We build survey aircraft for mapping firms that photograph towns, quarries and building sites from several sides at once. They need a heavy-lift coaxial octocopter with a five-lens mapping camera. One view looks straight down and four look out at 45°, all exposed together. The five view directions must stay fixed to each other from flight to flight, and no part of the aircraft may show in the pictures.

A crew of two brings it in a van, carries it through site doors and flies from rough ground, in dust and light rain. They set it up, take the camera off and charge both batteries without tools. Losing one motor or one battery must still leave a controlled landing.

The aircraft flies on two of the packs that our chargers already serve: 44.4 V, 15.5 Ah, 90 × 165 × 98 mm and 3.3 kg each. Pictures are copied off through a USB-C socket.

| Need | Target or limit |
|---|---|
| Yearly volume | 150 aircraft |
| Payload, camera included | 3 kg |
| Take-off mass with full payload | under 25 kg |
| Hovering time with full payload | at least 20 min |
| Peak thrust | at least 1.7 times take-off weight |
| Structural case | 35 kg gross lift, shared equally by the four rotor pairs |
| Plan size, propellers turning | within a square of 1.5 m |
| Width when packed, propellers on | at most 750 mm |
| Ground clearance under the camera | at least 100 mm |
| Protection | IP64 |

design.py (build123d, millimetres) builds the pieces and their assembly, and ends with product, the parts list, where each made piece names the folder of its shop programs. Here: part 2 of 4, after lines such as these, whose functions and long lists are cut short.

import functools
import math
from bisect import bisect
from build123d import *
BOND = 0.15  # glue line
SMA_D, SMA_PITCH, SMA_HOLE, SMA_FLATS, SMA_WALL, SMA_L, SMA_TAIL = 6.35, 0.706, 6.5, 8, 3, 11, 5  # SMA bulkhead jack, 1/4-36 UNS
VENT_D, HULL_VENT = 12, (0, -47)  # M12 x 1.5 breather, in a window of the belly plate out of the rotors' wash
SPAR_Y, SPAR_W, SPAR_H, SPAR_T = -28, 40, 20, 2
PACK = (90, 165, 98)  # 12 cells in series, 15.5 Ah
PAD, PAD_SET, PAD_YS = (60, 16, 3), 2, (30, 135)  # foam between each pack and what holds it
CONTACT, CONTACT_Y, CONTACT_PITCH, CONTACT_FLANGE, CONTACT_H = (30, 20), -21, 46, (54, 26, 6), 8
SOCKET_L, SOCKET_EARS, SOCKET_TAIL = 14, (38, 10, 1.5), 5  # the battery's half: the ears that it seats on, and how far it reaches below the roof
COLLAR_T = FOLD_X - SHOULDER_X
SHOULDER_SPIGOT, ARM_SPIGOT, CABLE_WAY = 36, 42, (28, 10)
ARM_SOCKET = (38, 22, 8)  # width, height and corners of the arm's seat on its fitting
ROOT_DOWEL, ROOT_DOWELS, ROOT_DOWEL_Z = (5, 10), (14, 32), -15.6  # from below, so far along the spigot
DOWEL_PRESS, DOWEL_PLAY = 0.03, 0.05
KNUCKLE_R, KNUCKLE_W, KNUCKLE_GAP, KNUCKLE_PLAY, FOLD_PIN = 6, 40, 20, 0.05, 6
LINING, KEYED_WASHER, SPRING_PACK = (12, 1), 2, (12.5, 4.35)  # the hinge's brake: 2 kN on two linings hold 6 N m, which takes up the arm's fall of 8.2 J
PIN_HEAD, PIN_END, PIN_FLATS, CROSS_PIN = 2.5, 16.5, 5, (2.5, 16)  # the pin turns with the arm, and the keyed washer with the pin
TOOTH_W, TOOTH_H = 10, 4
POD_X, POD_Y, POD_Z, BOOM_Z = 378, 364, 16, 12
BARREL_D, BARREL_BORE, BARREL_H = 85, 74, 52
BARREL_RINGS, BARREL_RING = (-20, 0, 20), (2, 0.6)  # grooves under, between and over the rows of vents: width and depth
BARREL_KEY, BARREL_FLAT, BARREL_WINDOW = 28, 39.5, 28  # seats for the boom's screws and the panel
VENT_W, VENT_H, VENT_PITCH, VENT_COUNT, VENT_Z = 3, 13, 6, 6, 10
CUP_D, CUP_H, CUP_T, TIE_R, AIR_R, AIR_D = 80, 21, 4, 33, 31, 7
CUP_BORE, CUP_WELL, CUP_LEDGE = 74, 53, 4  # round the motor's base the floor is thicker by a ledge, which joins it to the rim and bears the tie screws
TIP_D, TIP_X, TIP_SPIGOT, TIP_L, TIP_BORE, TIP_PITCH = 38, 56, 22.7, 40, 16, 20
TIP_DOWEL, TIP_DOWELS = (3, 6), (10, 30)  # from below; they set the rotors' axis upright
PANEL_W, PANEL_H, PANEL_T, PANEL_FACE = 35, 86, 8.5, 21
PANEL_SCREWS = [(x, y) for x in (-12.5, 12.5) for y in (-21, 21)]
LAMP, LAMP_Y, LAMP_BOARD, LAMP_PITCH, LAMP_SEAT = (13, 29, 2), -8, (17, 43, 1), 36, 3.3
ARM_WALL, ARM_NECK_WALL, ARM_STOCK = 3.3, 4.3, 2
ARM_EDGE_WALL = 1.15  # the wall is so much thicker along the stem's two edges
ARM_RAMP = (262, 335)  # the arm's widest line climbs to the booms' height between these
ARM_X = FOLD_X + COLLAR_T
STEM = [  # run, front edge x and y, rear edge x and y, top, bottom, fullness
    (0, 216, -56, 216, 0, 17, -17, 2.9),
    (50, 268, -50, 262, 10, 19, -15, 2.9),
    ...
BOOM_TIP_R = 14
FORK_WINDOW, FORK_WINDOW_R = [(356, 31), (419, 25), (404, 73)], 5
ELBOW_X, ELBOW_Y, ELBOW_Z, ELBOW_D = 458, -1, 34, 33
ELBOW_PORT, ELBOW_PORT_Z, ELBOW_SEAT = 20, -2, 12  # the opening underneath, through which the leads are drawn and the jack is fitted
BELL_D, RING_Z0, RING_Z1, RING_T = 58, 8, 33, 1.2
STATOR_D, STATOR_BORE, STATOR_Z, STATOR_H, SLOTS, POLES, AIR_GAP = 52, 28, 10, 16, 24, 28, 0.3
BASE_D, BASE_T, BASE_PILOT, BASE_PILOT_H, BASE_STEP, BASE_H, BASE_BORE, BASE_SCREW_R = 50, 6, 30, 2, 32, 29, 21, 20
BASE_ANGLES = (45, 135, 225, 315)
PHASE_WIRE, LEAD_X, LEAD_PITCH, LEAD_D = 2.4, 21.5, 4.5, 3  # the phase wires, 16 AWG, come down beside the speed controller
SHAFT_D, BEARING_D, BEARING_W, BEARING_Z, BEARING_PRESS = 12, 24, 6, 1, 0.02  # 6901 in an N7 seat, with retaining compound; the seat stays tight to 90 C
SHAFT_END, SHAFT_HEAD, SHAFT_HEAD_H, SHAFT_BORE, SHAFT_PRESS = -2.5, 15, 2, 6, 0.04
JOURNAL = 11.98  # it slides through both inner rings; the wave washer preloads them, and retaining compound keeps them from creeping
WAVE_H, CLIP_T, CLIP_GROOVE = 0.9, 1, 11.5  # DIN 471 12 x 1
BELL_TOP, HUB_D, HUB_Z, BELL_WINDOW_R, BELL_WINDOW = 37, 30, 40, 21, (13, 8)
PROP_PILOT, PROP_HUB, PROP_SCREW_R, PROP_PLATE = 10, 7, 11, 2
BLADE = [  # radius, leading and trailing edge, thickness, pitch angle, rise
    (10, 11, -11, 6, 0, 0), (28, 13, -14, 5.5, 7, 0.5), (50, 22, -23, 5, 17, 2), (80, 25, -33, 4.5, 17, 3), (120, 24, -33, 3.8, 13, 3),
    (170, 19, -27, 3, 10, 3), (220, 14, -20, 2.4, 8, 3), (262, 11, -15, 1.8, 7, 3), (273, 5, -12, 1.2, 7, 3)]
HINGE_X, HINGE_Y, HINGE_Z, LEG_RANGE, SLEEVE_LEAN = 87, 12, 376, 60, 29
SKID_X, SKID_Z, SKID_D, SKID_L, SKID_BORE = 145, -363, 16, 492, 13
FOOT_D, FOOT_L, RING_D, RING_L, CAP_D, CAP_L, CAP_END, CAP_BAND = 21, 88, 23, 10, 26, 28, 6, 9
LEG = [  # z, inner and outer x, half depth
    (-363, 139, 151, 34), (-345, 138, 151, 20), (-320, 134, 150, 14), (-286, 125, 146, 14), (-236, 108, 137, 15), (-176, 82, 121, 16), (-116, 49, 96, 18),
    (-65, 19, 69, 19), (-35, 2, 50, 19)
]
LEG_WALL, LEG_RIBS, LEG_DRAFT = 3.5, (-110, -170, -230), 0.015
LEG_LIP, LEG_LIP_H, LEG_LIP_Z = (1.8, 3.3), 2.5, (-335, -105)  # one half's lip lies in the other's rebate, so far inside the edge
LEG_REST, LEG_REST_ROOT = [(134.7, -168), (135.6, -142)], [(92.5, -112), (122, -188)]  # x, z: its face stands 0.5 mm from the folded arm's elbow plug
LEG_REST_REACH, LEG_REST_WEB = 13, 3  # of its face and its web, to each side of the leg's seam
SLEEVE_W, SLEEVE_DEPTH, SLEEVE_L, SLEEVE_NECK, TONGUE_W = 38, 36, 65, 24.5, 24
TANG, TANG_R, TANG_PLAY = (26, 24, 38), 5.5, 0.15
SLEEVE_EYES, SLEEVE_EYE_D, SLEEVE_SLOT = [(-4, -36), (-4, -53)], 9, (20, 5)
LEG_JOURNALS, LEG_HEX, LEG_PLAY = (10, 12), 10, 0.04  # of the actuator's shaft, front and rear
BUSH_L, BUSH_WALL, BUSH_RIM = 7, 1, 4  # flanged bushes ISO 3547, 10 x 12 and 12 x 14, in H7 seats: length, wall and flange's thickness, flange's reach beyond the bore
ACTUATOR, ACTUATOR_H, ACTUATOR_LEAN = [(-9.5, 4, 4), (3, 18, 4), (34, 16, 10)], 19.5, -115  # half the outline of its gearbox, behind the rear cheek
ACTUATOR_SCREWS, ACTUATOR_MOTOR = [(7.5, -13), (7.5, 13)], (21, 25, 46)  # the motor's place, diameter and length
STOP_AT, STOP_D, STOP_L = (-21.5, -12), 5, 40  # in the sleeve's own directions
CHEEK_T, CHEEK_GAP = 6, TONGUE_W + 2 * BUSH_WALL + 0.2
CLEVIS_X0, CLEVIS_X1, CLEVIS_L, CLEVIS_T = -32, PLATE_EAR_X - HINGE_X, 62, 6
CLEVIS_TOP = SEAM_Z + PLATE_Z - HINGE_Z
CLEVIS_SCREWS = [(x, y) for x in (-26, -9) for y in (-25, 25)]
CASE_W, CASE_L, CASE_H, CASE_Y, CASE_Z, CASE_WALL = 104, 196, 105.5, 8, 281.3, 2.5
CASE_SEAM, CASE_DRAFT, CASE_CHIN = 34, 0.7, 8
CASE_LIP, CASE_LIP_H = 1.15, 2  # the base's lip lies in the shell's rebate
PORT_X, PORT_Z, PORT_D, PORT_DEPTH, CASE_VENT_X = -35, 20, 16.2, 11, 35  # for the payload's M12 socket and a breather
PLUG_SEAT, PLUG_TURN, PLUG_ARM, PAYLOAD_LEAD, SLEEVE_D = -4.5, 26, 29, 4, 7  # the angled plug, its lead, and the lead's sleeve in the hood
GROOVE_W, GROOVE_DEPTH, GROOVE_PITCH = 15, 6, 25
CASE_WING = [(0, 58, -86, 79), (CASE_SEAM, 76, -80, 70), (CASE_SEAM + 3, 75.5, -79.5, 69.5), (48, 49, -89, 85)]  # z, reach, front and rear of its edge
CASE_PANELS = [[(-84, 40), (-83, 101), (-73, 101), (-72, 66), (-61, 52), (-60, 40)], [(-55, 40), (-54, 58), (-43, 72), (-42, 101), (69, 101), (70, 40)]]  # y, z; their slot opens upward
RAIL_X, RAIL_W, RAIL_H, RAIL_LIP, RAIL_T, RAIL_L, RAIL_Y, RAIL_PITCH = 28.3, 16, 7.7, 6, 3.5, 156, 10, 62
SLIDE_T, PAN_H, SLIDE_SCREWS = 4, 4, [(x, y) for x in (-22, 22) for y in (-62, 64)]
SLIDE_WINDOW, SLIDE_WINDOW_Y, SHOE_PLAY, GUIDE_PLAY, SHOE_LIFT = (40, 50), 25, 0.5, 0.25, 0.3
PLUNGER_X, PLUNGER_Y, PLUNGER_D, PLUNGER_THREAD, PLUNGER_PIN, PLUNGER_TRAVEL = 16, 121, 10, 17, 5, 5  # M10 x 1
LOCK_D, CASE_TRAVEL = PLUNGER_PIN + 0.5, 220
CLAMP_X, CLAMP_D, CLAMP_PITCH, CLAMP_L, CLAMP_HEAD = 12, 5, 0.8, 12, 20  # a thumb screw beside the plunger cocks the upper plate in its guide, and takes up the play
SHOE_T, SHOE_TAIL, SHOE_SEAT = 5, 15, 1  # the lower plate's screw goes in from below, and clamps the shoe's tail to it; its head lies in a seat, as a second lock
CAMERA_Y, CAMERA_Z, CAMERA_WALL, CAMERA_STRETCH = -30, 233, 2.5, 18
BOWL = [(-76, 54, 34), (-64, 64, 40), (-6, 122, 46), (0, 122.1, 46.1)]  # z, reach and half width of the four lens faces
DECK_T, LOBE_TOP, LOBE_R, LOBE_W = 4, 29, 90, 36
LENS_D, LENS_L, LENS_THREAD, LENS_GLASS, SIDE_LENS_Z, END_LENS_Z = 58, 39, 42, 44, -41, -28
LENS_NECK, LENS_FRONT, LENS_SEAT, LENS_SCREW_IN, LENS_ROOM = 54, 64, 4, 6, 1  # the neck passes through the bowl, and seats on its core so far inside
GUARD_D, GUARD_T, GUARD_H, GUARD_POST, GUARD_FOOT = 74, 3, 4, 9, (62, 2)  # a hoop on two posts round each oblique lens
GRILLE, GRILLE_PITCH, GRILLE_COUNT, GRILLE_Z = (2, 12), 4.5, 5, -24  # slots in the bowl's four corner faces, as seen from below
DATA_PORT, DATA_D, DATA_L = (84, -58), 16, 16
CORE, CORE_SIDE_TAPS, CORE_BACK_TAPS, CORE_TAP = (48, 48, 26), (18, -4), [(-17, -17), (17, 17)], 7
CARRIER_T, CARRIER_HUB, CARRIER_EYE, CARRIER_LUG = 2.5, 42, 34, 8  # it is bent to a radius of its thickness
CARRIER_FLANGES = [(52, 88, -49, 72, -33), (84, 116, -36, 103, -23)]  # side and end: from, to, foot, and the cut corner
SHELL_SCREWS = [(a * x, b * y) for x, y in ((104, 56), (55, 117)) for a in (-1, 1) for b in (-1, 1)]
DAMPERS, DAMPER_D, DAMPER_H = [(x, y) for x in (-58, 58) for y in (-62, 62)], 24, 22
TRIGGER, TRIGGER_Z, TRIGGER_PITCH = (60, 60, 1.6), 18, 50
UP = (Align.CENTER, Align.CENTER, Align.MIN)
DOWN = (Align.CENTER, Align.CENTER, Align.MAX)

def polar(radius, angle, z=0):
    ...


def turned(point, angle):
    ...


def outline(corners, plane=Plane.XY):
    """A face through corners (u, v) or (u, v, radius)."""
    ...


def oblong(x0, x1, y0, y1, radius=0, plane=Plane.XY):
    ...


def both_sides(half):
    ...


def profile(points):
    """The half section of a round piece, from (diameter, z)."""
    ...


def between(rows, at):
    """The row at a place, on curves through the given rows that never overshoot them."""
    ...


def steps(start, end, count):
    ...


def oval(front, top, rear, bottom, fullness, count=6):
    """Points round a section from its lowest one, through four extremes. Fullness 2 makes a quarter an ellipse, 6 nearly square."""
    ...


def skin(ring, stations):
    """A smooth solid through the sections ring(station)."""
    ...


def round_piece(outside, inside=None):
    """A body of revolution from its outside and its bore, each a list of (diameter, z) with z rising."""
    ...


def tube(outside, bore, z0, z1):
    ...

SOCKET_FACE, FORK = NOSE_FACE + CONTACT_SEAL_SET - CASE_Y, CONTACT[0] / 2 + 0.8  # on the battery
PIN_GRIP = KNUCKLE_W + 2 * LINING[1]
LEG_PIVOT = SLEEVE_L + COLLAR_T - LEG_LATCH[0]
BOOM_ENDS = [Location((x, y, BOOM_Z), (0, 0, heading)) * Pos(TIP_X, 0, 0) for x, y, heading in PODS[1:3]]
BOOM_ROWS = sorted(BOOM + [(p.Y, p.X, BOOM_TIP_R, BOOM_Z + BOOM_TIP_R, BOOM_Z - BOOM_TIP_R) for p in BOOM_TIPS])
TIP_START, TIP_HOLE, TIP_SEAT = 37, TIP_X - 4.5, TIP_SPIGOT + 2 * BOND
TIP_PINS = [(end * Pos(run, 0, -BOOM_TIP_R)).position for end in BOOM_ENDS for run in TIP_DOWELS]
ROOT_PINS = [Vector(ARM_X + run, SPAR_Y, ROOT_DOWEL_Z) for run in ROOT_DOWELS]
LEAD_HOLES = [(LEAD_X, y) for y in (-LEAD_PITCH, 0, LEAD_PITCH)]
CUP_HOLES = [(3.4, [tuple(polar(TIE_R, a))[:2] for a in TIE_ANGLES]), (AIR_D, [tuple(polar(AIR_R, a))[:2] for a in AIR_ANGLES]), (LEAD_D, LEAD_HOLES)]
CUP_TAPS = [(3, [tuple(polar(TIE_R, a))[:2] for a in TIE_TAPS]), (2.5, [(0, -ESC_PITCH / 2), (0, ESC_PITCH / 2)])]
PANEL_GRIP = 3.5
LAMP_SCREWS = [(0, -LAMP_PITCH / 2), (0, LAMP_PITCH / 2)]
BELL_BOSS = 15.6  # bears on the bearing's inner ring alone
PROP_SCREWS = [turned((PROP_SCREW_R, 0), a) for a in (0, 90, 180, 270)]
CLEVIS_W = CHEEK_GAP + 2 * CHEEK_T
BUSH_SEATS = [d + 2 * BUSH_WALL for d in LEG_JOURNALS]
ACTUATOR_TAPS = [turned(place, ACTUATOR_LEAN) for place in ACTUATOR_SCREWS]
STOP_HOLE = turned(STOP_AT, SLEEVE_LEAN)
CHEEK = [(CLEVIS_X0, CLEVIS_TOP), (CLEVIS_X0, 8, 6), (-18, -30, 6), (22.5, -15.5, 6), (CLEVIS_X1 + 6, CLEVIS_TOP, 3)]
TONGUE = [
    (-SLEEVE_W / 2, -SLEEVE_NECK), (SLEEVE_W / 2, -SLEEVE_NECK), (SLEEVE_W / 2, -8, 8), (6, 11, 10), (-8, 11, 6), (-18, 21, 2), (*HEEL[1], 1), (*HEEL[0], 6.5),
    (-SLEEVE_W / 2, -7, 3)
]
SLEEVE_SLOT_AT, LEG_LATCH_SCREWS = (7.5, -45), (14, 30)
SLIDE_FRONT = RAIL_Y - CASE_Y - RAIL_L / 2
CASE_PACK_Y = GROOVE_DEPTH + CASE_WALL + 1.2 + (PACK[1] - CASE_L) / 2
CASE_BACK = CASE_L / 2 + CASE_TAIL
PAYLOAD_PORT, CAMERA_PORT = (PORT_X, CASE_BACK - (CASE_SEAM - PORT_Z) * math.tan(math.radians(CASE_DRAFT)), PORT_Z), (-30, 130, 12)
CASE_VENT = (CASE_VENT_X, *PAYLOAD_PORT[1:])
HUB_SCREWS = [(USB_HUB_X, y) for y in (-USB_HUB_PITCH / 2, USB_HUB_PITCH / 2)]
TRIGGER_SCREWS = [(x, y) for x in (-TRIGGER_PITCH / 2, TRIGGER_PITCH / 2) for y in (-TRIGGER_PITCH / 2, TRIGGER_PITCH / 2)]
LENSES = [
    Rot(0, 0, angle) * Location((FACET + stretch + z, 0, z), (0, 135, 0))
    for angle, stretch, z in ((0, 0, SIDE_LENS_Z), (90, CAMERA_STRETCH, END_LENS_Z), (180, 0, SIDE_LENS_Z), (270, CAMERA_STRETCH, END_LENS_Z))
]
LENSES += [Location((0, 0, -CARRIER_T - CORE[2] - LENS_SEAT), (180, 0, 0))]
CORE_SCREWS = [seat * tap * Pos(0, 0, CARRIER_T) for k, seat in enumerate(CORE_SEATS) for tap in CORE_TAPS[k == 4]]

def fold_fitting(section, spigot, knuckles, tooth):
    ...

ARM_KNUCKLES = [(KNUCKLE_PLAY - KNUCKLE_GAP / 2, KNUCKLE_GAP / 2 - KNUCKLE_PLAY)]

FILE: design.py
def make_arm_fitting():
    wide, high, corner = ARM_SOCKET
    return fold_fitting((wide - 2 * BOND, high - 2 * BOND, corner - BOND), ARM_SPIGOT, ARM_KNUCKLES, True)


def pin_section():
    """From its tip, which is threaded M6, to its head."""
    shank, tip, head = FOLD_PIN - 0.04, -PIN_GRIP - PIN_END, LINING[0]
    return [[(shank - 1.4, tip), (shank, tip + 0.7), (shank, 0), (head, 0), (head, PIN_HEAD - 1), (head - 2, PIN_HEAD)]]


def make_fold_pin():
    with BuildPart() as pin:
        add(round_piece(*pin_section()))
        with Locations(*[(side * (PIN_FLATS + FOLD_PIN) / 2, 0, LINING[1] / 2 - PIN_GRIP) for side in (1, -1)]):
            Box(FOLD_PIN, FOLD_PIN, 2 * PIN_END, align=DOWN, mode=Mode.SUBTRACT)
        with Locations(Location((0, 0, -PIN_GRIP / 2), (0, 90, 0))):
            Hole(CROSS_PIN[0] / 2)
    return pin.part


def make_keyed_washer():
    with BuildPart() as washer:
        with BuildSketch():
            Circle(FOLD_PIN / 2 + 0.1)
            Rectangle(PIN_FLATS + 0.1, 2 * FOLD_PIN, mode=Mode.INTERSECT)
        key = extrude(amount=KEYED_WASHER, mode=Mode.PRIVATE)
        Cylinder(SPRING_PACK[0] / 2, KEYED_WASHER, align=UP)
        add(key, mode=Mode.SUBTRACT)
    return washer.part


# Arms


def arm_seam(x):
    return BOOM_Z * min(max((x - ARM_RAMP[0]) / (ARM_RAMP[1] - ARM_RAMP[0]), 0), 1)


def arm_section(front, rear, top, bottom, fullness):
    front, rear = Vector(*front), Vector(*rear)
    return [
        front + (rear - front) * u + Vector(0, 0, z) for u, z in oval((0, arm_seam(front.X)), (0.5, top), (1, arm_seam(rear.X)), (0.5, bottom), [fullness] * 4)
    ]


def stem_ring(run, wall=0):
    _, xa, ya, xb, yb, top, bottom, fullness = between(STEM, run)
    _, *slopes = (b - a for a, b in zip(between(STEM, run - 1), between(STEM, run + 1)))
    edges = (xa, ya, *slopes[:2], wall), (xb, yb, *slopes[2:4], -wall)
    front, rear = (Vector(x, y) + Vector(-dy, dx).normalized() * ARM_EDGE_WALL * inward for x, y, dx, dy, inward in edges)
    return arm_section(tuple(front), tuple(rear), top - wall, bottom + wall, fullness)


def boom_ring(y, wall=0):
    _, x, half, top, bottom = between(BOOM_ROWS, y)
    across = Vector(16, between(BOOM_ROWS, y - 8)[1] - between(BOOM_ROWS, y + 8)[1]).normalized() * (half - wall)
    return arm_section((x + across.X, y + across.Y), (x - across.X, y - across.Y), top - wall, bottom + wall, 2 + (half - BOOM_TIP_R) / 15)


def fork_window(wall):
    """The opening between the stem and its rear strut, rounded over to both faces."""
    core = outline(FORK_WINDOW).outer_wire()
    return Solid.make_loft([Pos(0, 0, BOOM_Z + z) * core.offset_2d(FORK_WINDOW_R + wall + z * z / 50) for z in (-22, -11, 0, 11, 22)])


def arm_socket(inset, x):
    wide, high, corner = ARM_SOCKET
    return oblong(SPAR_Y + inset - wide / 2, SPAR_Y - inset + wide / 2, inset - high / 2, high / 2 - inset, corner - inset, Plane.YZ.offset(x))


@functools.cache
def arm_outside():
    """As it is cast, with stock on the root, the tips and both faces of the elbow."""
    with BuildPart() as outside:
        add(skin(boom_ring, steps(BOOM_ROWS[0][0], BOOM_ROWS[-1][0], 32)))
        with Locations(*[end * Pos(-ARM_STOCK, 0, 0) for end in BOOM_ENDS]):
            Box(80, 60, 60, align=(Align.MAX, Align.CENTER, Align.CENTER), mode=Mode.SUBTRACT)
        add(skin(stem_ring, steps(-ARM_STOCK, STEM[-1][0], 20)))
        add(fork_window(0), mode=Mode.SUBTRACT)
        with Locations((ELBOW_X, ELBOW_Y, ELBOW_Z + ARM_STOCK)):
            Cone(ELBOW_D / 2 + 1.5, ELBOW_D / 2, 15 + ARM_STOCK, align=DOWN)
        with Locations((ELBOW_X, ELBOW_Y, ELBOW_PORT_Z - ARM_STOCK)):
            Cone(ELBOW_D / 2, ELBOW_D / 2 + 1.5, 12, align=UP)
    return outside.part


@functools.cache
def arm_room():
    """What the core leaves free"""
    wall = lambda y: between([(0, ARM_WALL), (200, ARM_WALL), (265, ARM_NECK_WALL), (400, ARM_NECK_WALL)], abs(y))[1]
    with BuildPart() as room:
        add(skin(lambda y: boom_ring(y, wall(y)), steps(BOOM_ROWS[0][0], BOOM_ROWS[-1][0], 30)))
        add(skin(lambda run: stem_ring(run, ARM_WALL), steps(ARM_SPIGOT + 2, STEM[-1][0] - 2, 17)))
        add(fork_window(ARM_WALL), mode=Mode.SUBTRACT)
        extrude(arm_socket(ARM_STOCK, ARM_X - 10), ARM_SPIGOT + 16)
        with Locations((ELBOW_X, ELBOW_Y, ELBOW_Z - SMA_WALL - ARM_STOCK)):
            Cone(ELBOW_D / 2 - 3, ELBOW_D / 2 - 4, 11, align=DOWN)
            Cylinder(ELBOW_PORT / 2 - ARM_STOCK, ELBOW_Z + 5, align=DOWN)
    return room.part


@functools.cache
def make_left_arm():
    with BuildPart() as arm:
        add(arm_outside())
        add(arm_room(), mode=Mode.SUBTRACT)
        with Locations((ARM_X, SPAR_Y, 0), *BOOM_ENDS):
            Box(10, 70, 60, align=(Align.MAX, Align.CENTER, Align.CENTER), mode=Mode.SUBTRACT)
        extrude(arm_socket(0, ARM_X), ARM_SPIGOT + 1, mode=Mode.SUBTRACT)
        with Locations(*[end * Rot(0, 90, 0) for end in BOOM_ENDS]):
            add(round_piece([(TIP_SEAT, 0), (TIP_SEAT, TIP_L + 1), (1, TIP_L + 1 + 0.3 * (TIP_SEAT - 1))]), mode=Mode.SUBTRACT)
        with Locations((ELBOW_X, ELBOW_Y, ELBOW_Z)):
            Box(40, 40, 10, align=UP, mode=Mode.SUBTRACT)
            Cylinder(SMA_HOLE / 2, 2 * SMA_WALL + 2, mode=Mode.SUBTRACT)
        with Locations((ELBOW_X, ELBOW_Y, ELBOW_PORT_Z)):
            Box(40, 40, 10, align=DOWN, mode=Mode.SUBTRACT)
            Cylinder(ELBOW_PORT / 2, BOOM_Z, align=UP, mode=Mode.SUBTRACT)
            Cylinder(ELBOW_SEAT / 2, ELBOW_Z - SMA_WALL - ELBOW_PORT_Z, align=UP, mode=Mode.SUBTRACT)
        for (d, length), places in ((ROOT_DOWEL, ROOT_PINS), (TIP_DOWEL, TIP_PINS)):
            with Locations(*places):
                Cylinder((d - DOWEL_PRESS) / 2, 2 * length, mode=Mode.SUBTRACT)
    return arm.part


def make_right_arm():
    return mirror(make_left_arm(), Plane.YZ)


# Pods. The boom lies toward +x


def tip_section():
    end = TIP_X + TIP_L
    return [
        (TIP_D, TIP_START), (TIP_D, TIP_X - 4), (2 * BOOM_TIP_R + 2, TIP_X), (TIP_SPIGOT, TIP_X), (TIP_SPIGOT, end - 1), (TIP_SPIGOT - 2, end)
    ], [(TIP_BORE, TIP_START), (TIP_BORE, end)]


def make_tip_insert():
    """Its axis is z, from the pod's axis along the boom."""
    with BuildPart() as insert:
        add(round_piece(*tip_section()))
        with Locations(Rot(0, 90, 0)):
            Cylinder(BARREL_D / 2, 60, mode=Mode.SUBTRACT)
        with Locations((0, 0, TIP_START)):
            with GridLocations(TIP_PITCH, TIP_PITCH, 2, 2):
                Cylinder(2, TIP_HOLE - TIP_START, align=UP, mode=Mode.SUBTRACT)
        with Locations(*[Location((0, 0, TIP_X + run), (0, 90, 0)) for run in TIP_DOWELS]):
            Cylinder((TIP_DOWEL[0] + DOWEL_PLAY) / 2, TIP_SPIGOT, align=UP, mode=Mode.SUBTRACT)
    return insert.part


def barrel_section():
    d, h = BARREL_D, BARREL_H / 2
    half, root = BARREL_RING[0] / 2, d - 2 * BARREL_RING[1]
    rings = [p for z in BARREL_RINGS for p in ((d, z - half), (root, z - half), (root, z + half), (d, z + half))]
    return [(d - 3, -h), (d, 1.5 - h), *rings, (d, h - 1.5), (d - 3, h)], [(BARREL_BORE, -h), (BARREL_BORE, h)]


def make_pod_barrel():
    d, h = BARREL_D, BARREL_H / 2
    with BuildPart() as barrel:
        add(round_piece(*barrel_section()))
        extrude(oblong(0, BARREL_BORE / 2, -BARREL_KEY / 2, BARREL_KEY / 2), h, both=True, mode=Mode.SUBTRACT)
        extrude(oblong(-d, -BARREL_FLAT, -d / 2, d / 2), h, both=True, mode=Mode.SUBTRACT)
        with BuildSketch(Plane.XZ):
            with GridLocations(VENT_PITCH, 2 * VENT_Z, VENT_COUNT, 2):
                SlotOverall(VENT_H, VENT_W, rotation=90)
        extrude(amount=d, both=True, mode=Mode.SUBTRACT)
        with BuildSketch(Plane.YZ):
            with Locations((0, BOOM_Z - POD_Z)):
                Circle(TIP_BORE / 2)
                with GridLocations(TIP_PITCH, TIP_PITCH, 2, 2):
                    Circle(2.25)
        extrude(amount=d, mode=Mode.SUBTRACT)
        with BuildSketch(Plane.YZ):
            with Locations((0, BOOM_Z - POD_Z)):
                RectangleRounded(BARREL_WINDOW, BARREL_WINDOW, 3.5)
            with Locations(*PANEL_SCREWS):
                Circle(1.25)
        extrude(amount=-d, mode=Mode.SUBTRACT)
    return barrel.part


def cup_section():
    spigot = BARREL_BORE - 0.08
    return [
        (spigot - 1, -CUP_T), (spigot, 0.5 - CUP_T), (spigot, 0), (CUP_D, 0), (CUP_D, CUP_H - 1.5), (CUP_D - 3, CUP_H)
    ], [(BASE_PILOT, -CUP_T), (BASE_PILOT, 0), (CUP_WELL, 0), (CUP_WELL, CUP_LEDGE), (CUP_BORE - 2, CUP_LEDGE), (CUP_BORE, CUP_LEDGE + 1), (CUP_BORE, CUP_H)]


def make_motor_cup():
    with BuildPart() as cup:
        add(round_piece(*cup_section()))
        with Locations(*[Location(polar(BASE_SCREW_R, a, -CUP_T), (180, 0, 0)) for a in BASE_ANGLES]):
            CounterSinkHole(2.25, 4.5, CUP_T, 90)
        for d, places in CUP_HOLES + CUP_TAPS:
            with Locations(*[(x, y, CUP_LEDGE) for x, y in places]):
                Hole(d / 2, CUP_LEDGE + CUP_T)
    return cup.part


def make_pod_panel():
    """Its back lies on z = 0, and y is up."""
    section = lambda w, h, z: oblong(-w / 2, w / 2, -h / 2, h / 2, 4, Plane.XY.offset(z))
    with BuildPart() as panel:
        loft([section(PANEL_W, PANEL_H, -3), section(PANEL_W, PANEL_H, 4), section(PANEL_FACE, PANEL_H - 10, PANEL_T)], ruled=True)
        with Locations(Location((0, 0, -BARREL_FLAT), (90, 0, 0))):
            Cylinder(CUP_D / 2 + 0.3, PANEL_H, mode=Mode.SUBTRACT)
        extrude(oblong(-PANEL_W, PANEL_W, -BARREL_H / 2 - 0.3, BARREL_H / 2 + 0.3), -4, mode=Mode.SUBTRACT)
        extrude(oblong(-PANEL_W / 2, PANEL_W / 2, -BARREL_H / 2 + 1, BARREL_H / 2 - 1, 4), 1.5)
        with Locations((0, LAMP_Y)):
            Box(LAMP_BOARD[0] + 0.6, LAMP_BOARD[1] + 0.6, 2 * LAMP_SEAT, mode=Mode.SUBTRACT)
            Box(LAMP[0] - 2, LAMP[1] - 2, 2 * PANEL_T, mode=Mode.SUBTRACT)
            with Locations(*LAMP_SCREWS):
                Cylinder(0.8, PANEL_T - 0.7, align=UP, mode=Mode.SUBTRACT)
        extrude(
            oblong(-LAMP[0] / 2 - BOND, LAMP[0] / 2 + BOND, LAMP_Y - LAMP[1] / 2 - BOND, LAMP_Y + LAMP[1] / 2 + BOND, 2, Plane.XY.offset(PANEL_T)), -LAMP[2],
            mode=Mode.SUBTRACT
        )
        with Locations(*[(x, y, PANEL_T) for x, y in PANEL_SCREWS]):
            CounterBoreHole(1.45, 2.5, PANEL_T - PANEL_GRIP)
    return panel.part


def make_lamp_window():
    with BuildPart() as window:
        extrude(oblong(-LAMP[0] / 2, LAMP[0] / 2, -LAMP[1] / 2, LAMP[1] / 2, 2), LAMP[2])
    return window.part


# Motors


def base_section():
    tube, pilot, seat, low, high = STATOR_BORE - 0.05, BASE_PILOT - 0.05, BEARING_D - BEARING_PRESS, BEARING_Z + BEARING_W, BASE_H - BEARING_W
    return (
        [
            (pilot - 1, -BASE_PILOT_H), (pilot, 0.5 - BASE_PILOT_H), (pilot, 0), (BASE_D, 0), (BASE_D, BASE_T), (BASE_STEP, BASE_T), (BASE_STEP, STATOR_Z),
            (tube, STATOR_Z), (tube, BASE_H - 0.5), (tube - 1, BASE_H)
        ],
        [
            (seat + 0.6, -BASE_PILOT_H), (seat, 0.3 - BASE_PILOT_H), (seat, low), (BASE_BORE, low), (BASE_BORE, high), (seat, high), (seat, BASE_H - 0.3),
            (seat + 0.6, BASE_H)
        ]
    )


def make_motor_base():
    with BuildPart() as base:
        add(round_piece(*base_section()))
        with Locations(*[polar(BASE_SCREW_R, a, BASE_T) for a in BASE_ANGLES]):
            Hole(2, BASE_T)
        with Locations(*[(*p, BASE_T) for p in LEAD_HOLES]):
            Hole(LEAD_D / 2, BASE_T)
    return base.part


def bell_section():
    spigot, under, seat = BELL_D - 2 * RING_T - 0.05, BASE_H + 1, HUB_Z - SHAFT_HEAD_H
    return (
        [
            (BELL_BOSS, BASE_H), (BELL_BOSS, under), (spigot - 1, under), (spigot, under + 0.5), (spigot, RING_Z1), (BELL_D, RING_Z1), (BELL_D, BELL_TOP - 1.5),
            (BELL_D - 3, BELL_TOP), (HUB_D, BELL_TOP), (HUB_D, HUB_Z)
        ],
        [(SHAFT_D, BASE_H), (SHAFT_D, seat - 0.3), (SHAFT_D + 0.6, seat), (SHAFT_HEAD + 0.2, seat), (SHAFT_HEAD + 0.2, HUB_Z)]
    )


def make_motor_bell():
    with BuildPart() as bell:
        add(round_piece(*bell_section()))
        with BuildSketch():
            with PolarLocations(BELL_WINDOW_R, 6):
                SlotOverall(*BELL_WINDOW, rotation=90)
        extrude(amount=HUB_Z, mode=Mode.SUBTRACT)
        with Locations(*[(*p, HUB_Z) for p in PROP_SCREWS]):
            Hole(1.5)
    return bell.part


SHAFT_SEATS = [(JOURNAL, SHAFT_END + 0.5, BASE_H + 0.1), (SHAFT_D + SHAFT_PRESS, BASE_H + 0.6, HUB_Z - SHAFT_HEAD_H)]  # ground: diameter, from, to


def shaft_section(stock=0):
    """From the circlip's end to the propeller's pilot; with stock, as it is turned."""
    groove, head, pilot, top = BEARING_Z - WAVE_H, HUB_Z - SHAFT_HEAD_H, PROP_PILOT - 0.05, HUB_Z + PROP_HUB - 1
    start, *seats = [(d + stock, z) for d, *ends in SHAFT_SEATS for z in ends]
    return [
        (SHAFT_D - 1, SHAFT_END), start, (start[0], groove - CLIP_T), (CLIP_GROOVE, groove - CLIP_T), (CLIP_GROOVE, groove + 0.1), (start[0], groove + 0.1),
        *seats, (SHAFT_HEAD, head), (SHAFT_HEAD, HUB_Z - 0.1), (pilot, HUB_Z - 0.1), (pilot, top - 0.5), (pilot - 1, top)
    ], [(SHAFT_BORE, SHAFT_END), (SHAFT_BORE, top)]


def make_motor_shaft():
    return round_piece(*shaft_section())


def make_propeller_plate():
    with BuildPart() as plate:
        Cylinder(HUB_D / 2 + 0.5, PROP_PLATE, align=UP)
        with Locations((0, 0, PROP_PLATE)):
            Hole(4)
            with Locations(*PROP_SCREWS):
                Hole(1.7)
    return plate.part


def make_stator():
    with BuildPart() as stator:
        with BuildSketch(Plane.XY.offset(STATOR_Z)):
            Circle(STATOR_D / 2)
            with PolarLocations(STATOR_D / 2, SLOTS):
                Rectangle(3, 1.2, mode=Mode.SUBTRACT)
        extrude(amount=STATOR_H)
        with BuildSketch(Plane.XY.offset(BASE_T + 1)):
            with PolarLocations(20.7, SLOTS):
                Rectangle(7, 4.2)  # the coils
        extrude(amount=STATOR_H + 6)
        Cylinder(STATOR_BORE / 2, 80, mode=Mode.SUBTRACT)
    return stator.part


def make_magnet_ring():
    with BuildPart() as ring:
        with BuildSketch(Plane.XY.offset(RING_Z0)):
            Circle(BELL_D / 2)
            Circle(BELL_D / 2 - RING_T, mode=Mode.SUBTRACT)
        extrude(amount=RING_Z1 - RING_Z0)
        with BuildSketch(Plane.XY.offset(STATOR_Z)):
            with PolarLocations(STATOR_D / 2 + AIR_GAP, POLES):
                Rectangle(1.8, 4.6, align=(Align.MIN, Align.CENTER))
        extrude(amount=STATOR_H)
    return ring.part


def blade_ring(radius):
    _, lead, trail, thick, pitch, rise = between(BLADE, radius)
    crest = lead + 0.35 * (trail - lead)
    return [
        Vector(radius, y, rise + z + y * math.tan(math.radians(pitch)))
        for y, z in oval((lead, 0), (crest, 0.6 * thick), (trail, 0), (crest, -0.4 * thick), (2, 2, 1.6, 1.6), 4)
    ]

@functools.cache
def make_upper_propeller():
    """It turns anticlockwise, seen from above."""
    blade = skin(blade_ring, [10, 19, 28, 39, 50, 65, 80, 100, 120, 145, 170, 195, 220, 243, 260, 268, 273])
    with BuildPart() as propeller:
        Cylinder(HUB_D / 2 + 1.5, PROP_HUB)
        with PolarLocations(0, 2):
            add(blade)
        Cylinder(PROP_PILOT / 2, 20, mode=Mode.SUBTRACT)
        with Locations(*PROP_SCREWS):
            Cylinder(1.6, 20, mode=Mode.SUBTRACT)
    return propeller.part


def make_lower_propeller():
    return mirror(make_upper_propeller(), Plane.XZ)


# Landing gear. Origins lie on the leg's hinge, which runs along y

LEAN = Rot(0, -SLEEVE_LEAN, 0)


def make_leg_clevis():
    with BuildPart() as clevis:
        extrude(outline(CHEEK, Plane.XZ), CLEVIS_L / 2, both=True)
        with Locations(*[(0, y, CLEVIS_TOP - CLEVIS_T) for y in (-CLEVIS_W / 2 - CHEEK_GAP / 2, 0, CLEVIS_W / 2 + CHEEK_GAP / 2)]):
            Box(100, CHEEK_GAP, 100, align=DOWN, mode=Mode.SUBTRACT)
        extrude(oblong(CLEVIS_X1 - 5, 40, -CHEEK_GAP / 2, CHEEK_GAP / 2, 8.5), 30, mode=Mode.SUBTRACT)  # room for the raised sleeve
        with Locations(*[(x, y, CLEVIS_TOP) for x, y in CLEVIS_SCREWS]):
            Hole(2.25, CLEVIS_T)
        for seat, side in zip(BUSH_SEATS, (-1, 1)):  # the chamfer clears the bend under the bush's flange
            with Locations(Location((0, side * CHEEK_GAP / 2, 0), (side * 90, 0, 0))):
                CounterSinkHole(seat / 2, seat / 2 + BUSH_WALL, CHEEK_T, 90)
        with Locations(*[Location((x, CLEVIS_W / 2, z), (-90, 0, 0)) for x, z in ACTUATOR_TAPS]):
            Hole(2, CHEEK_T)
        with BuildSketch(Plane.XZ):
            with Locations(STOP_HOLE):
                Circle((STOP_D - DOWEL_PRESS) / 2)
        extrude(amount=CLEVIS_W, both=True, mode=Mode.SUBTRACT)
    return clevis.part


def make_leg_counter_clevis():
    """The right one. It is fitted turned half round, so that its larger seat lies at the rear too."""
    return mirror(make_leg_clevis(), Plane.XZ)


def make_leg_sleeve():
    """It hangs along -z. Its flank rests on the stop pin when the leg is down, its heel when the leg is up."""
    half = SLEEVE_W / 2
    with BuildPart() as sleeve:
        extrude(outline(TONGUE, Plane.XZ), TONGUE_W / 2, both=True)
        extrude(oblong(-half, half, -SLEEVE_DEPTH / 2, SLEEVE_DEPTH / 2, 0, Plane.XY.offset(-SLEEVE_NECK)), SLEEVE_NECK - SLEEVE_L)
        chamfer([e for e in sleeve.edges().filter_by(Axis.Z) if abs(e.center().Y) > TONGUE_W / 2 + 1], 3)
        extrude(oblong(-TANG[0] / 2, TANG[0] / 2, -TANG[1] / 2, TANG[1] / 2, TANG_R, Plane.XY.offset(-SLEEVE_L)), TANG[2], mode=Mode.SUBTRACT)
        with BuildSketch(Plane.XZ):
            RegularPolygon(LEG_HEX / 2, 6, major_radius=False)
            with Locations(*SLEEVE_EYES):
                Circle(SLEEVE_EYE_D / 2)
            with Locations(SLEEVE_SLOT_AT):
                SlotOverall(*SLEEVE_SLOT, rotation=90)
        extrude(amount=SLEEVE_DEPTH, both=True, mode=Mode.SUBTRACT)
        with Locations(*[Location((half, 0, -LEG_PIVOT - x), (0, 90, 0)) for x in LEG_LATCH_SCREWS]):
            Hole(1.5, half - TANG[0] / 2 + 0.5)
    return sleeve.part


def leg_ring(z, wall=0):
    _, inner, outer, half = between(LEG, z)
    middle, wide = (inner + outer) / 2, (outer - inner) / 2 - wall
    return [Vector(middle + x * (1 - LEG_DRAFT * abs(y) / wide), y, z) for x, y in oval((-wide, 0), (0, half - wall), (wide, 0), (0, wall - half), [2.8] * 4)]


def drawn_from_seam(x0, x1, z0, z1):
    """A block whose faces have draft to both sides of the leg's seam."""
    with BuildPart() as block:
        extrude(oblong(x0, x1, z0, z1, 0, Plane.XZ), 60, both=True, taper=0.7)
    return block.part


def leg_body(wall):
    """The leg up to the sleeve's mouth, with a bed for the latch's claw; with a wall, the room in it."""
    mouth, edge = LEAN * Pos(0, 0, -SLEEVE_L), SLEEVE_W / 2 - wall
    with BuildPart() as body:
        add(skin(lambda z: leg_ring(z, wall), steps(LEG[0][0] + wall, LEG[-1][0], 28)))
        add(mouth * drawn_from_seam(-200, 200, -500, -wall), mode=Mode.INTERSECT)
        extrude(
            mouth * outline([(edge, 1), (edge, -14 - wall), (edge + 16, -30 - wall), (edge + 16, 1)], Plane.XZ), 30, both=True, taper=-0.7, mode=Mode.SUBTRACT
        )
    return body.part


def foot(d, rise, past=0):
    """It widens toward the seam."""
    return round_piece([(d, -FOOT_L / 2 - past), (d + rise, 0), (d, FOOT_L / 2 + past)]).moved(Location((SKID_X, 0, SKID_Z), (90, 0, 0)))


def tang(wall):
    wide, deep = TANG[0] / 2 - TANG_PLAY - wall, TANG[1] / 2 - TANG_PLAY - wall
    with BuildPart() as piece:
        extrude(oblong(-wide, wide, -deep, deep, TANG_R - wall, Plane.XY.offset(-1 - wall)), TANG[2] + 0.01)
        chamfer(piece.edges().group_by(Axis.Z)[-1], 1)
        add(drawn_from_seam(0.01 - wide, wide - 0.01, -10, TANG[2] - 1 - wall), mode=Mode.INTERSECT)
    return LEAN * Pos(0, 0, -SLEEVE_L) * piece.part


@functools.cache
def leg_outside():
    with BuildPart() as outside:
        add(leg_body(0))
        add(tang(0))
        with Locations(LEAN * Pos(SLEEVE_W / 2 - 1, 0, -SLEEVE_L)):  # the latch's claw drops in behind a tooth
            Box(TOOTH_H + 1, TOOTH_W, COLLAR_T, align=(Align.MIN, Align.CENTER, Align.MAX))
        add(foot(FOOT_D, 1.1))
        # a rest takes the push when someone leans on the folded arm
        extrude(outline([(x - 1, z) for x, z in LEG_REST] + LEG_REST_ROOT, Plane.XZ), LEG_REST_WEB, both=True, taper=0.7)
        extrude(outline(LEG_REST + [(x - LEG_WALL, z) for x, z in LEG_REST[::-1]], Plane.XZ), LEG_REST_REACH, both=True, taper=0.7)
        add(drawn_from_seam(-100, 300, SKID_Z - FOOT_D / 2, 100), mode=Mode.INTERSECT)
    return outside.part


@functools.cache
def leg_room():
    with BuildPart() as room:
        add(leg_body(LEG_WALL))
        add(tang(LEG_WALL))
        for z in LEG_RIBS:
            extrude(oblong(0, 200, z - 1, z + 1, 0, Plane.XZ), 20, both=True, taper=-0.8, mode=Mode.SUBTRACT)
        add(foot(FOOT_D + 0.6, 1.1), mode=Mode.SUBTRACT)
        add(foot(SKID_D + 0.1, 1.1, 1))
    return room.part


def leg_lap(near, far, play):
    """Strips along both edges of the seam, from near to far inside them."""
    rows = [between(LEG, z) for z in steps(LEG_LIP_Z[0] - 3 * play, LEG_LIP_Z[1] + 3 * play, 12)]
    with BuildPart() as lap:
        for edge, inward in ((1, 1), (2, -1)):
            with BuildSketch(Plane.XZ):
                with BuildLine():
                    a, b = [Spline(*[(row[edge] + inward * inset, row[0]) for row in rows]) for inset in (near - play, far)]
                    Line(a @ 0, b @ 0)
                    Line(a @ 1, b @ 1)
                make_face()
            extrude(amount=LEG_LIP_H + play, dir=(0, 1, 0))
    return lap.part


def leg_lip():
    return leg_lap(*LEG_LIP, 0)


def leg_rebate():
    return leg_lap(LEG_LIP[0], LEG_WALL + 1, BOND)


@functools.cache
def leg_shell():
    with BuildPart() as half:
        add(leg_outside())
        add(leg_room(), mode=Mode.SUBTRACT)
        split(bisect_by=Plane.XZ)
    return half.part


def make_leg_half():
    with BuildPart() as half:
        add(leg_shell())
        add(leg_lip())
    return half.part


def make_leg_counter_half():
    with BuildPart() as half:
        add(leg_shell().mirror(Plane.XZ))
        add(leg_rebate(), mode=Mode.SUBTRACT)
    return half.part


COLLAR_SECTION = [(RING_D - 2, 0), (RING_D, 1), (RING_D, RING_L - 3), (RING_D - 4, RING_L)], [(SKID_D + 0.1, 0), (SKID_D + 0.1, RING_L)]


def make_skid_collar():
    return round_piece(*COLLAR_SECTION)


def make_skid_cap():
    """Its mouth lies on z = 0."""
    with BuildPart() as cap:
        revolve(
            profile(
                [
                    (SKID_D + 0.05, 0), (CAP_D - 5, 0), (CAP_D - 0.6, 5), (CAP_D, CAP_L - CAP_BAND), (CAP_D - 0.4, CAP_L, 4), (0, CAP_L), (0, CAP_L - CAP_END),
                    (SKID_D + 0.05, CAP_L - CAP_END)
                ]
            ),
            Axis.Z
        )
        with PolarLocations(CAP_D / 2 + 0.3, 12, 15):
            Cylinder(1.3, CAP_L - CAP_BAND, align=UP, mode=Mode.SUBTRACT)
    return cap.part


# Belly battery and payload shoe


def case_outline(inset):
    w, l, back, g = CASE_W / 2, CASE_L / 2, CASE_BACK, GROOVE_W / 2
    grooves = [p for x in (-GROOVE_PITCH, 0, GROOVE_PITCH) for p in ((x - g, -l), (x - g + 4, GROOVE_DEPTH - l), (x + g - 4, GROOVE_DEPTH - l), (x + g, -l))]
    edge = outline([*grooves, *both_sides([(w - 7, -l), (w, 7 - l), (w, back - 4), (w - 4, back)])]).outer_wire()
    return Pos(0, 0, CASE_SEAM) * Face(edge.offset_2d(-inset, Kind.INTERSECTION) if inset else edge)


def case_body(wall):
    """Both halves, with the wings and the pans that carry the slide plates; with a wall, the room in them."""
    l, neck = CASE_L / 2, RAIL_X - SHOE_PLAY - wall
    wing = ConvexPolyhedron(
        [
            p for z, reach, y0, y1 in CASE_WING
            for p in ((reach, y0, z), (reach, y1, z), (40, 6 - l - z / 12 * (z <= CASE_SEAM), z), (40, l - 8 + z / 12 * (z <= CASE_SEAM), z))
        ],
        align=None, mode=Mode.PRIVATE
    ).solid()
    wing = offset(wing, -wall, kind=Kind.INTERSECTION, mode=Mode.PRIVATE) if wall else wing
    with BuildPart() as body:
        extrude(case_outline(wall), CASE_H - CASE_SEAM - wall, (0, 0, 1), taper=CASE_DRAFT)
        extrude(case_outline(wall), CASE_SEAM - wall, (0, 0, -1), taper=CASE_DRAFT)
        add([wing, wing.mirror(Plane.YZ)])
        extrude(
            outline([(-l - 1, CASE_CHIN + 1 + 1.4 * wall), (-l - 1, -1), (CASE_CHIN + 1 + 1.4 * wall - l, -1)], Plane.YZ), 90, both=True, mode=Mode.SUBTRACT
        )
        for z, way, end in ((wall, -1, -SLIDE_FRONT), (CASE_H - wall, 1, CASE_BACK - 6)):  # the pack's leads run in the upper pan
            extrude(oblong(-neck, neck, SLIDE_FRONT + wall, end - wall, 5 - wall, Plane.XY.offset(z)), PAN_H, (0, 0, way), taper=3)
        # the aircraft's plug runs to the socket along a channel in the upper pan, which drains to the front
        extrude(oblong(-FORK - wall, FORK + wall, SLIDE_FRONT - 1, SOCKET_FACE + wall, 0, Plane.XY.offset(CASE_H - wall)), PAN_H + 1, taper=-1, mode=Mode.SUBTRACT)
    return body.part


@functools.cache
def case_outside():
    """With the seats of its inserts."""
    with BuildPart() as panels:
        extrude(case_outline(-1.5), CASE_H - CASE_SEAM, (0, 0, 1), taper=CASE_DRAFT)
        extrude([outline(panel, Plane.YZ) for panel in CASE_PANELS], 60, both=True, mode=Mode.INTERSECT)
    with BuildPart() as outside:
        add(case_body(0))
        add(panels.part)
        with Locations(*[(x, y, z) for x, y in SLIDE_SCREWS for z in (-PAN_H, CASE_H + PAN_H)]):
            Cylinder(2.5, 10.6, mode=Mode.SUBTRACT)
    return outside.part


@functools.cache
def case_room():
    """Ribs and bosses hold the pack"""
    with BuildPart() as room:
        add(case_body(CASE_WALL))
        for side in (1, -1):
            for rib in (
                *[(side * (PACK[0] / 2 + 0.5), side * 90, y - 0.6, y + 0.6) for y in (-60, 55)],
                (side * 19, side * 20.2, CASE_PACK_Y + PACK[1] / 2 + 0.5, CASE_L)
            ):
                extrude(oblong(*rib, 0, Plane.XY.offset(CASE_SEAM - 4)), CASE_SEAM, (0, 0, -1), taper=-0.6, mode=Mode.SUBTRACT)
        with Locations(*[(x, y, CASE_WALL) for x, y in SLIDE_SCREWS]):
            Cone(5, 4.8, 5, align=DOWN, mode=Mode.SUBTRACT)
        with Locations(*[(x, y, CASE_WALL + PACK[2] + PAD_SET) for x, y in SLIDE_SCREWS]):
            Cone(4.8, 5, 6, align=UP, mode=Mode.SUBTRACT)
        with Locations((0, SOCKET_FACE + SOCKET_L / 2, CASE_H + PAN_H)):
            Box(CONTACT[0] + 2 * BOND, SOCKET_L + 2 * BOND, 2 * (PAN_H + CASE_WALL + 1))
    return room.part


@functools.cache
def case_mouth():
    """The room's outline at the seam."""
    return section(case_body(CASE_WALL), Plane.XY.offset(CASE_SEAM), mode=Mode.PRIVATE).face().outer_wire()


def case_step(wider, high):
    return Solid.extrude(Face(case_mouth().offset_2d(wider, Kind.INTERSECTION) if wider else case_mouth()), (0, 0, high))


def case_lip():
    return case_step(CASE_LIP, CASE_LIP_H) - case_step(0, CASE_LIP_H)


def case_rebate():
    return case_step(CASE_LIP + BOND, CASE_LIP_H + BOND)


def make_battery_base():
    with BuildPart() as base:
        add(case_outside())
        add(case_room(), mode=Mode.SUBTRACT)
        split(bisect_by=Plane.XY.offset(CASE_SEAM), keep=Keep.BOTTOM)
        add(case_lip())
        for d, place in ((PORT_D, PAYLOAD_PORT), (VENT_D + 0.2, CASE_VENT)):
            with Locations(Location(place, (90, 0, 0))):
                Cylinder(d / 2, 8, mode=Mode.SUBTRACT)
    return base.part


def make_battery_shell():
    with BuildPart() as shell:
        add(case_outside())
        add(case_room(), mode=Mode.SUBTRACT)
        split(bisect_by=Plane.XY.offset(CASE_SEAM))
        add(case_rebate(), mode=Mode.SUBTRACT)
    return shell.part


def make_slide_plate():
    """One on top runs into the fuselage's rails from the rear, and its fork passes either side of the contacts; one underneath carries the payload.
    Its ears are the stop, and its tail holds the index plunger and the clamp screw"""
    wing, stop = RAIL_X + RAIL_LIP - GUIDE_PLAY, SLIDE_FRONT + RAIL_L + SHOE_PLAY
    half = [
        (FORK, SOCKET_FACE + SOCKET_L + 1.5, 1), (FORK, SLIDE_FRONT + 5), (FORK + 2, SLIDE_FRONT), (wing - 2, SLIDE_FRONT),
        (wing, SLIDE_FRONT + 5), (wing, stop), (wing + 6, stop), (wing + 6, stop + 7, 2)
    ]
    left, right, end = CLAMP_X + 2 * CLAMP_D, -PLUNGER_D - 1 - PLUNGER_X, PLUNGER_Y + PLUNGER_D + 1
    tail = [(left, stop + 7, 5), (left, end, 8), (right, end, 8), (right, stop + 7, 5)]
    with BuildPart() as plate:
        extrude(outline(half + tail + both_sides(half)[len(half):]), SLIDE_T, (0, 0, 1))
        with BuildSketch():
            with Locations((0, SLIDE_WINDOW_Y)):
                RectangleRounded(*SLIDE_WINDOW, 8)
        extrude(amount=SLIDE_T, mode=Mode.SUBTRACT)
        with Locations(*[(x, y, SLIDE_T) for x, y in SLIDE_SCREWS]):
            CounterSinkHole(2.25, 4.5, counter_sink_angle=90)
        with Locations((-PLUNGER_X, PLUNGER_Y, SLIDE_T)):
            Hole(PLUNGER_D / 2)
        with Locations((CLAMP_X, PLUNGER_Y, SLIDE_T)):
            Hole(CLAMP_D / 2)
    return plate.part


def make_payload_shoe():
    """Its origin lies on the battery's underside, over the camera's middle. It slides onto the plate from the front, and the slot in its tail takes the clamp screw."""
    under, seat, slot = -PAN_H - SLIDE_T - SHOE_LIFT, CAMERA_Z + DECK_T + DAMPER_H - CASE_Z, RAIL_X + RAIL_LIP + 0.1
    lock, front, way_in = CASE_Y + PLUNGER_Y - CAMERA_Y, RAIL_Y - RAIL_L / 2 - CAMERA_Y, CLAMP_D / 2 + 0.4
    left, right, end = -CLAMP_X - CLAMP_HEAD / 2 - 3, PLUNGER_X + PLUNGER_D, lock + SHOE_TAIL
    with BuildPart() as shoe:
        extrude(
            outline(
                [(slot + 4, under), (slot + 4, -SHOE_PLAY), (RAIL_X, -SHOE_PLAY), (RAIL_X, -PAN_H), (slot, -PAN_H), (slot, under)], Plane.XZ.offset(-front)
            ),
            RAIL_L, (0, 1, 0)
        )
        mirror(about=Plane.YZ)
        with BuildSketch(Plane.XY.offset(under)):
            add(oblong(-slot - 4, slot + 4, -48, front + RAIL_L, 3))
            add(oblong(left, right, 0, end, 6))
            for x, y in DAMPERS[:2]:
                SlotCenterPoint((0, 0), (x, y), DAMPER_D + 4)
        extrude(amount=-SHOE_T)
        pad = [(lock - SHOE_TAIL, under), (lock - 9, under + SHOE_LIFT), (lock + 9, under + SHOE_LIFT), (end - 2, under)]
        extrude(outline(pad, Plane.YZ.offset(left + 2)), right - left - 4, (1, 0, 0))  # it bears on the plate, so that nothing is drawn across air
        with Locations(*[(x, y, under) for x, y in DAMPERS]):
            Cylinder(DAMPER_D / 2 + 2, under - seat, align=DOWN)
            CounterBoreHole(2.25, 4, under - seat - 4)
        extrude([oblong(-22, 22, *ends, 8) for ends in ((-30, 40), (55, 100))], -20, mode=Mode.SUBTRACT)
        with Locations((PLUNGER_X, lock, under)):
            Hole(LOCK_D / 2)
        with Locations(Location((-CLAMP_X, lock, under - SHOE_T), (180, 0, 0))):
            CounterBoreHole(way_in, CLAMP_HEAD / 2 + 0.4, SHOE_SEAT)
        mouth = both_sides([(way_in, 0), (way_in, SHOE_TAIL - 3), (way_in + 2, SHOE_TAIL)])
        extrude(Pos(-CLAMP_X, lock) * outline(mouth), 20, (0, 0, -1), mode=Mode.SUBTRACT)
    return shoe.part


# Camera


def camera_outline(z, reach, half, inset=0):
    r, w = reach - inset, half - inset / 2
    return outline(both_sides([(w, -r - CAMERA_STRETCH), (r, -w), (r, w), (w, r + CAMERA_STRETCH)]), Plane.XY.offset(z))


def facets(rows):
    """Flat faces between the outlines of several rows."""
    rings = [[tuple(v) for v in camera_outline(*row).vertices()] for row in rows]
    return Part() + [ConvexPolyhedron(low + high, align=None, mode=Mode.PRIVATE) for low, high in zip(rings, rings[1:])]


def make_lens_guard():
    foot, thick = GUARD_FOOT
    with BuildPart() as guard:
        add(tube(GUARD_D, GUARD_D - 2 * GUARD_T, 0, LENS_L))
        for side in (1, -1):
            extrude(oblong(side * GUARD_POST / 2, side * GUARD_D, -5, LENS_L - GUARD_H, 2, Plane.XZ), GUARD_D, both=True, mode=Mode.SUBTRACT)
        with BuildSketch():
            Circle(foot / 2)
            Rectangle(GUARD_POST, GUARD_D - GUARD_T)
            Circle(LENS_NECK / 2 + LENS_ROOM, mode=Mode.SUBTRACT)
        extrude(amount=thick)
    return guard.part


def grille_planes():
    _, reach, half = between(BOWL[1:3], GRILLE_Z)
    ends = [(Vector(x * reach, y * half, GRILLE_Z), Vector(x * half, y * (reach + CAMERA_STRETCH), GRILLE_Z)) for x in (1, -1) for y in (1, -1)]
    return [Plane((a + b) / 2, x_dir=b - a, z_dir=(0, 0, 1)) for a, b in ends]


@functools.cache
def bowl_room():
    """With its openings, which all run along the mould's pull."""
    slope, window, well = CAMERA_WALL * math.sqrt(2), LENS_NECK / 2 + LENS_ROOM, LENS_FRONT / 2 + LENS_ROOM
    with BuildPart() as room:
        add(facets([(BOWL[0][0] + CAMERA_WALL, BOWL[0][1] + 2, BOWL[0][2] + 1, slope), *[(*row, slope) for row in BOWL[1:]]]))
        with Locations(*SHELL_SCREWS):
            Cone(3.4, 3.1, 22, align=DOWN, mode=Mode.SUBTRACT)
            Cone(1.1, 1.2, 10, align=DOWN)
        with Locations((0, 0, BOWL[0][0])):  # a collar round the downward lens
            Cone(well + 2.2, well + 2, 8, align=UP, mode=Mode.SUBTRACT)
            Cone(well, well + 0.2, 9, align=UP)
        for place in LENSES[:4]:
            with BuildSketch(Plane(place).offset(-CAMERA_WALL / 2), mode=Mode.PRIVATE) as opening:
                Ellipse(window + CAMERA_WALL / 2, window)
            extrude(Pos(0, 0, -3) * opening.sketch, 12, (0, 0, 1))
        for plane in grille_planes():
            with BuildSketch(plane.offset(-GRILLE[1])):
                with GridLocations(GRILLE_PITCH, 0, GRILLE_COUNT, 1):
                    Rectangle(*GRILLE)
            extrude(amount=2 * GRILLE[1] + 3, taper=-0.7)
    return room.part


def make_camera_bowl():
    """It is only a cover: it touches no lens and no core."""
    with BuildPart() as bowl:
        add(facets(BOWL))
        add(bowl_room(), mode=Mode.SUBTRACT)
    return bowl.part


def carrier_plate():
    """Four arms like a pinwheel, each with a lug under its damper's screw."""
    edge, corners = CORE[1] / 2 + 2 * CARRIER_T, []
    for k in range(4):
        end, (u, v) = CARRIER_FLANGES[k % 2][1], DAMPERS[-1][::-1 if k % 2 else 1]
        arm = [
            (CARRIER_HUB, edge, 3), (end, edge, 0), (end, CARRIER_HUB, 3), (u + CARRIER_LUG, v + CARRIER_LUG, 6), (u - CARRIER_LUG, v + CARRIER_LUG, 6),
            (edge, CARRIER_HUB, 5)
        ]
        corners += [(*turned(corner[:2], 90 * k), corner[2]) for corner in arm]
    with BuildSketch() as plate:
        add(outline(corners))
        Circle(CARRIER_EYE / 2, mode=Mode.SUBTRACT)
        with Locations(*DAMPERS):
            Circle(2.25, mode=Mode.SUBTRACT)
    return plate.sketch


def carrier_flange(start, end, foot, cut_from, cut_to):
    side, t = CORE[1] / 2, CARRIER_T
    section = [(side + 3 * t, 0), (side, 0, 2 * t), (side, foot), (side + t, foot), (side + t, -t, t), (side + 3 * t, -t)]
    with BuildPart() as flange:
        extrude(outline(section, Plane.YZ.offset(start)), end - start, (1, 0, 0))
        extrude(outline([(cut_from, foot), (end, foot), (end, cut_to)], Plane.XZ), CORE[1], both=True, mode=Mode.SUBTRACT)
    return flange.part


def make_camera_carrier():
    """All five cores are screwed to it, so that their axes keep their angles"""
    with BuildPart() as carrier:
        extrude(carrier_plate(), CARRIER_T, (0, 0, -1))
        for k in range(4):
            with Locations(Rot(0, 0, 90 * k)):
                add(carrier_flange(*CARRIER_FLANGES[k % 2]))
        with Locations(*CORE_SCREWS):
            Hole(1.7, CARRIER_T)
    return carrier.part


def lobes(wall):
    reach, half = BOWL[2][1:]
    rows = [
        (reach - 1 - 1.4 * wall, half - 2, 8, 1 - 0.4 * wall), (reach - 13 - wall, half - 6, 11, 17 - wall / 2),
        (LOBE_R - wall / 2, LOBE_W, 14, LOBE_TOP - wall)
    ]
    return [
        Rot(0, 0, angle) * Solid.make_loft(
            [oblong(-r - stretch, r + stretch, wall - w, w - wall, corner, Plane.XY.offset(z)).outer_wire() for r, w, corner, z in rows]
        )
        for stretch, angle in ((0, 0), (CAMERA_STRETCH, 90))
    ]


@functools.cache
def hood_outside():
    with BuildPart() as outside:
        extrude(camera_outline(*BOWL[-1]), DECK_T, taper=1)
        add(lobes(0))
        for size, places in ((3.2, SHELL_SCREWS), (4.5, DAMPERS), (DATA_D + 0.4, [DATA_PORT])):
            with Locations(*[(x, y, DECK_T) for x, y in places]):
                Hole(size / 2, DECK_T)
    return outside.part


@functools.cache
def hood_room():
    with BuildPart() as room:
        add(lobes(CAMERA_WALL))
        with Locations(*[(x, y, TRIGGER_Z) for x, y in TRIGGER_SCREWS + HUB_SCREWS]):
            Cone(3, 3.2, LOBE_TOP - TRIGGER_Z - 1, align=UP, mode=Mode.SUBTRACT)
            Cylinder(1.15, 8.8, align=UP)
    return room.part


def make_camera_hood():
    with BuildPart() as hood:
        add(hood_outside())
        add(hood_room(), mode=Mode.SUBTRACT)
        with Locations(Location(CAMERA_PORT, (90, 0, 0))):
            Cylinder(SLEEVE_D / 2, 24, mode=Mode.SUBTRACT)
    return hood.part


# Bought pieces

HEADS = {2.5: (4.5, 2), 3: (5.5, 2.5), 4: (7, 3)}  # ISO 4762: head, key


def cap_screw(d, length):
    with BuildPart() as screw:
        revolve(
            profile(
                [(0, -length), (0.76 * d, -length), (d, 0.12 * d - length), (d, 0), (HEADS[d][0], 0), (HEADS[d][0], 0.9 * d), (0.9 * HEADS[d][0], d), (0, d)]
            ),
            Axis.Z
        )
        with BuildSketch(Plane.XY.offset(d)):
            RegularPolygon(HEADS[d][1] / 2, 6, major_radius=False)
        extrude(amount=-0.55 * d, mode=Mode.SUBTRACT)
    return screw.part


def sunk_screw(d, length):
    with BuildPart() as screw:
        revolve(profile([(0, -length), (0.8 * d, -length), (d, 0.1 * d - length), (d, -0.62 * d), (2.24 * d, 0), (0, 0)]), Axis.Z)
        with BuildSketch():
            RegularPolygon(d / 4 + 0.25, 6, major_radius=False)
        extrude(amount=-0.44 * d, mode=Mode.SUBTRACT)
    return screw.part


def button_screw(d, length):
    with BuildPart() as screw:
        revolve(
            profile(
                [
                    (0, -length), (0.76 * d, -length), (d, 0.12 * d - length), (d, 0), (1.9 * d, 0), (1.9 * d, 0.1 * d), (1.5 * d, 0.36 * d),
                    (0.8 * d, 0.55 * d), (0, 0.55 * d)
                ]
            ),
            Axis.Z
        )
        with BuildSketch(Plane.XY.offset(0.55 * d)):
            RegularPolygon(d / 3, 6, major_radius=False)
        extrude(amount=-0.33 * d, mode=Mode.SUBTRACT)
    return screw.part


def tapping_screw(d, length):
    with BuildPart() as screw:
        revolve(
            profile([(0, -length), (0.2 * d, -length), (d, 0.8 * d - length), (d, 0), (1.9 * d, 0), (1.9 * d, 0.48 * d), (1.24 * d, 0.83 * d), (0, 0.83 * d)]),
            Axis.Z
        )
        with PolarLocations(0, 2, angular_range=180):
            with Locations((0, 0, 0.83 * d)):
                Box(d, 0.2 * d, 0.9 * d, mode=Mode.SUBTRACT)
    return screw.part


def lathed(points):
    with BuildPart() as piece:
        revolve(profile(points), Axis.Z)
    return piece.part


def cased(size, radius=2):
    with BuildPart() as case:
        extrude(oblong(-size[0] / 2, size[0] / 2, -size[1] / 2, size[1] / 2, radius), size[2])
        chamfer(case.edges().group_by(Axis.Z)[-1], radius / 3)
    return case.part


def heat_set_insert(d, length):
    return tube(d + 1, d, -length, 0)


def dowel(d, length):
    end = d / 10
    return lathed([(0, 0), (d - 2 * end, 0), (d, end), (d, length - end), (d - 2 * end, length), (0, length)])


def leg_bush(bore):
    seat, flange, end = bore + 2 * BUSH_WALL, bore + 2 * BUSH_RIM, BUSH_WALL - BUSH_L
    return lathed([(bore, end), (seat, end), (seat, 0), (flange, 0), (flange, BUSH_WALL), (bore, BUSH_WALL)])


def make_leg_actuator():
    """Its gearbox lies on z = 0, and its motor stands behind."""
    place, d, length = ACTUATOR_MOTOR
    with BuildPart() as actuator:
        extrude(outline(ACTUATOR + [(x, -y, radius) for x, y, radius in ACTUATOR[::-1]]), ACTUATOR_H, (0, 0, 1))
        with Locations((place, 0, ACTUATOR_H)):
            add(round_piece([(d, 0), (d, length, 2)]))
        with Locations(*[(x, y, ACTUATOR_H) for x, y in ACTUATOR_SCREWS]):
            Hole(2.1)
        Cylinder(LEG_JOURNALS[1] / 2, ACTUATOR_H / 2, align=UP, mode=Mode.SUBTRACT)
    return actuator.part


def make_actuator_shaft():
    """It is the leg's hinge pin too: a hexagon between two journals."""
    (front, rear), tongue = (d - LEG_PLAY for d in LEG_JOURNALS), (TONGUE_W - CLEVIS_W) / 2
    with BuildPart() as shaft:
        add(round_piece([(front - 1, -CLEVIS_W - 1), (front, -CLEVIS_W - 0.5), (front, tongue), (rear, tongue), (rear, ACTUATOR_H / 2)]))
        with BuildSketch(Plane.XY.offset(tongue)):
            RegularPolygon((LEG_HEX - LEG_PLAY) / 2, 6, major_radius=False)
        extrude(amount=-TONGUE_W)
    return shaft.part


def make_antenna_jack():
    """z = 0 is the outer face of the wall that it is nutted to."""
    mouth, tail = SMA_L - SMA_WALL, -SMA_WALL - SMA_TAIL
    with BuildPart() as jack:
        add(lathed([(0, tail), (4.5, tail), (4.5, -SMA_WALL), (SMA_D, -SMA_WALL), (SMA_D, mouth), (4.6, mouth), (4.6, mouth - 1.9), (0, mouth - 1.9)]))
        with BuildSketch(Plane.XY.offset(-SMA_WALL)):
            RegularPolygon(SMA_FLATS / 2, 6, major_radius=False)
        extrude(amount=-SMA_TAIL / 2)
    return jack.part
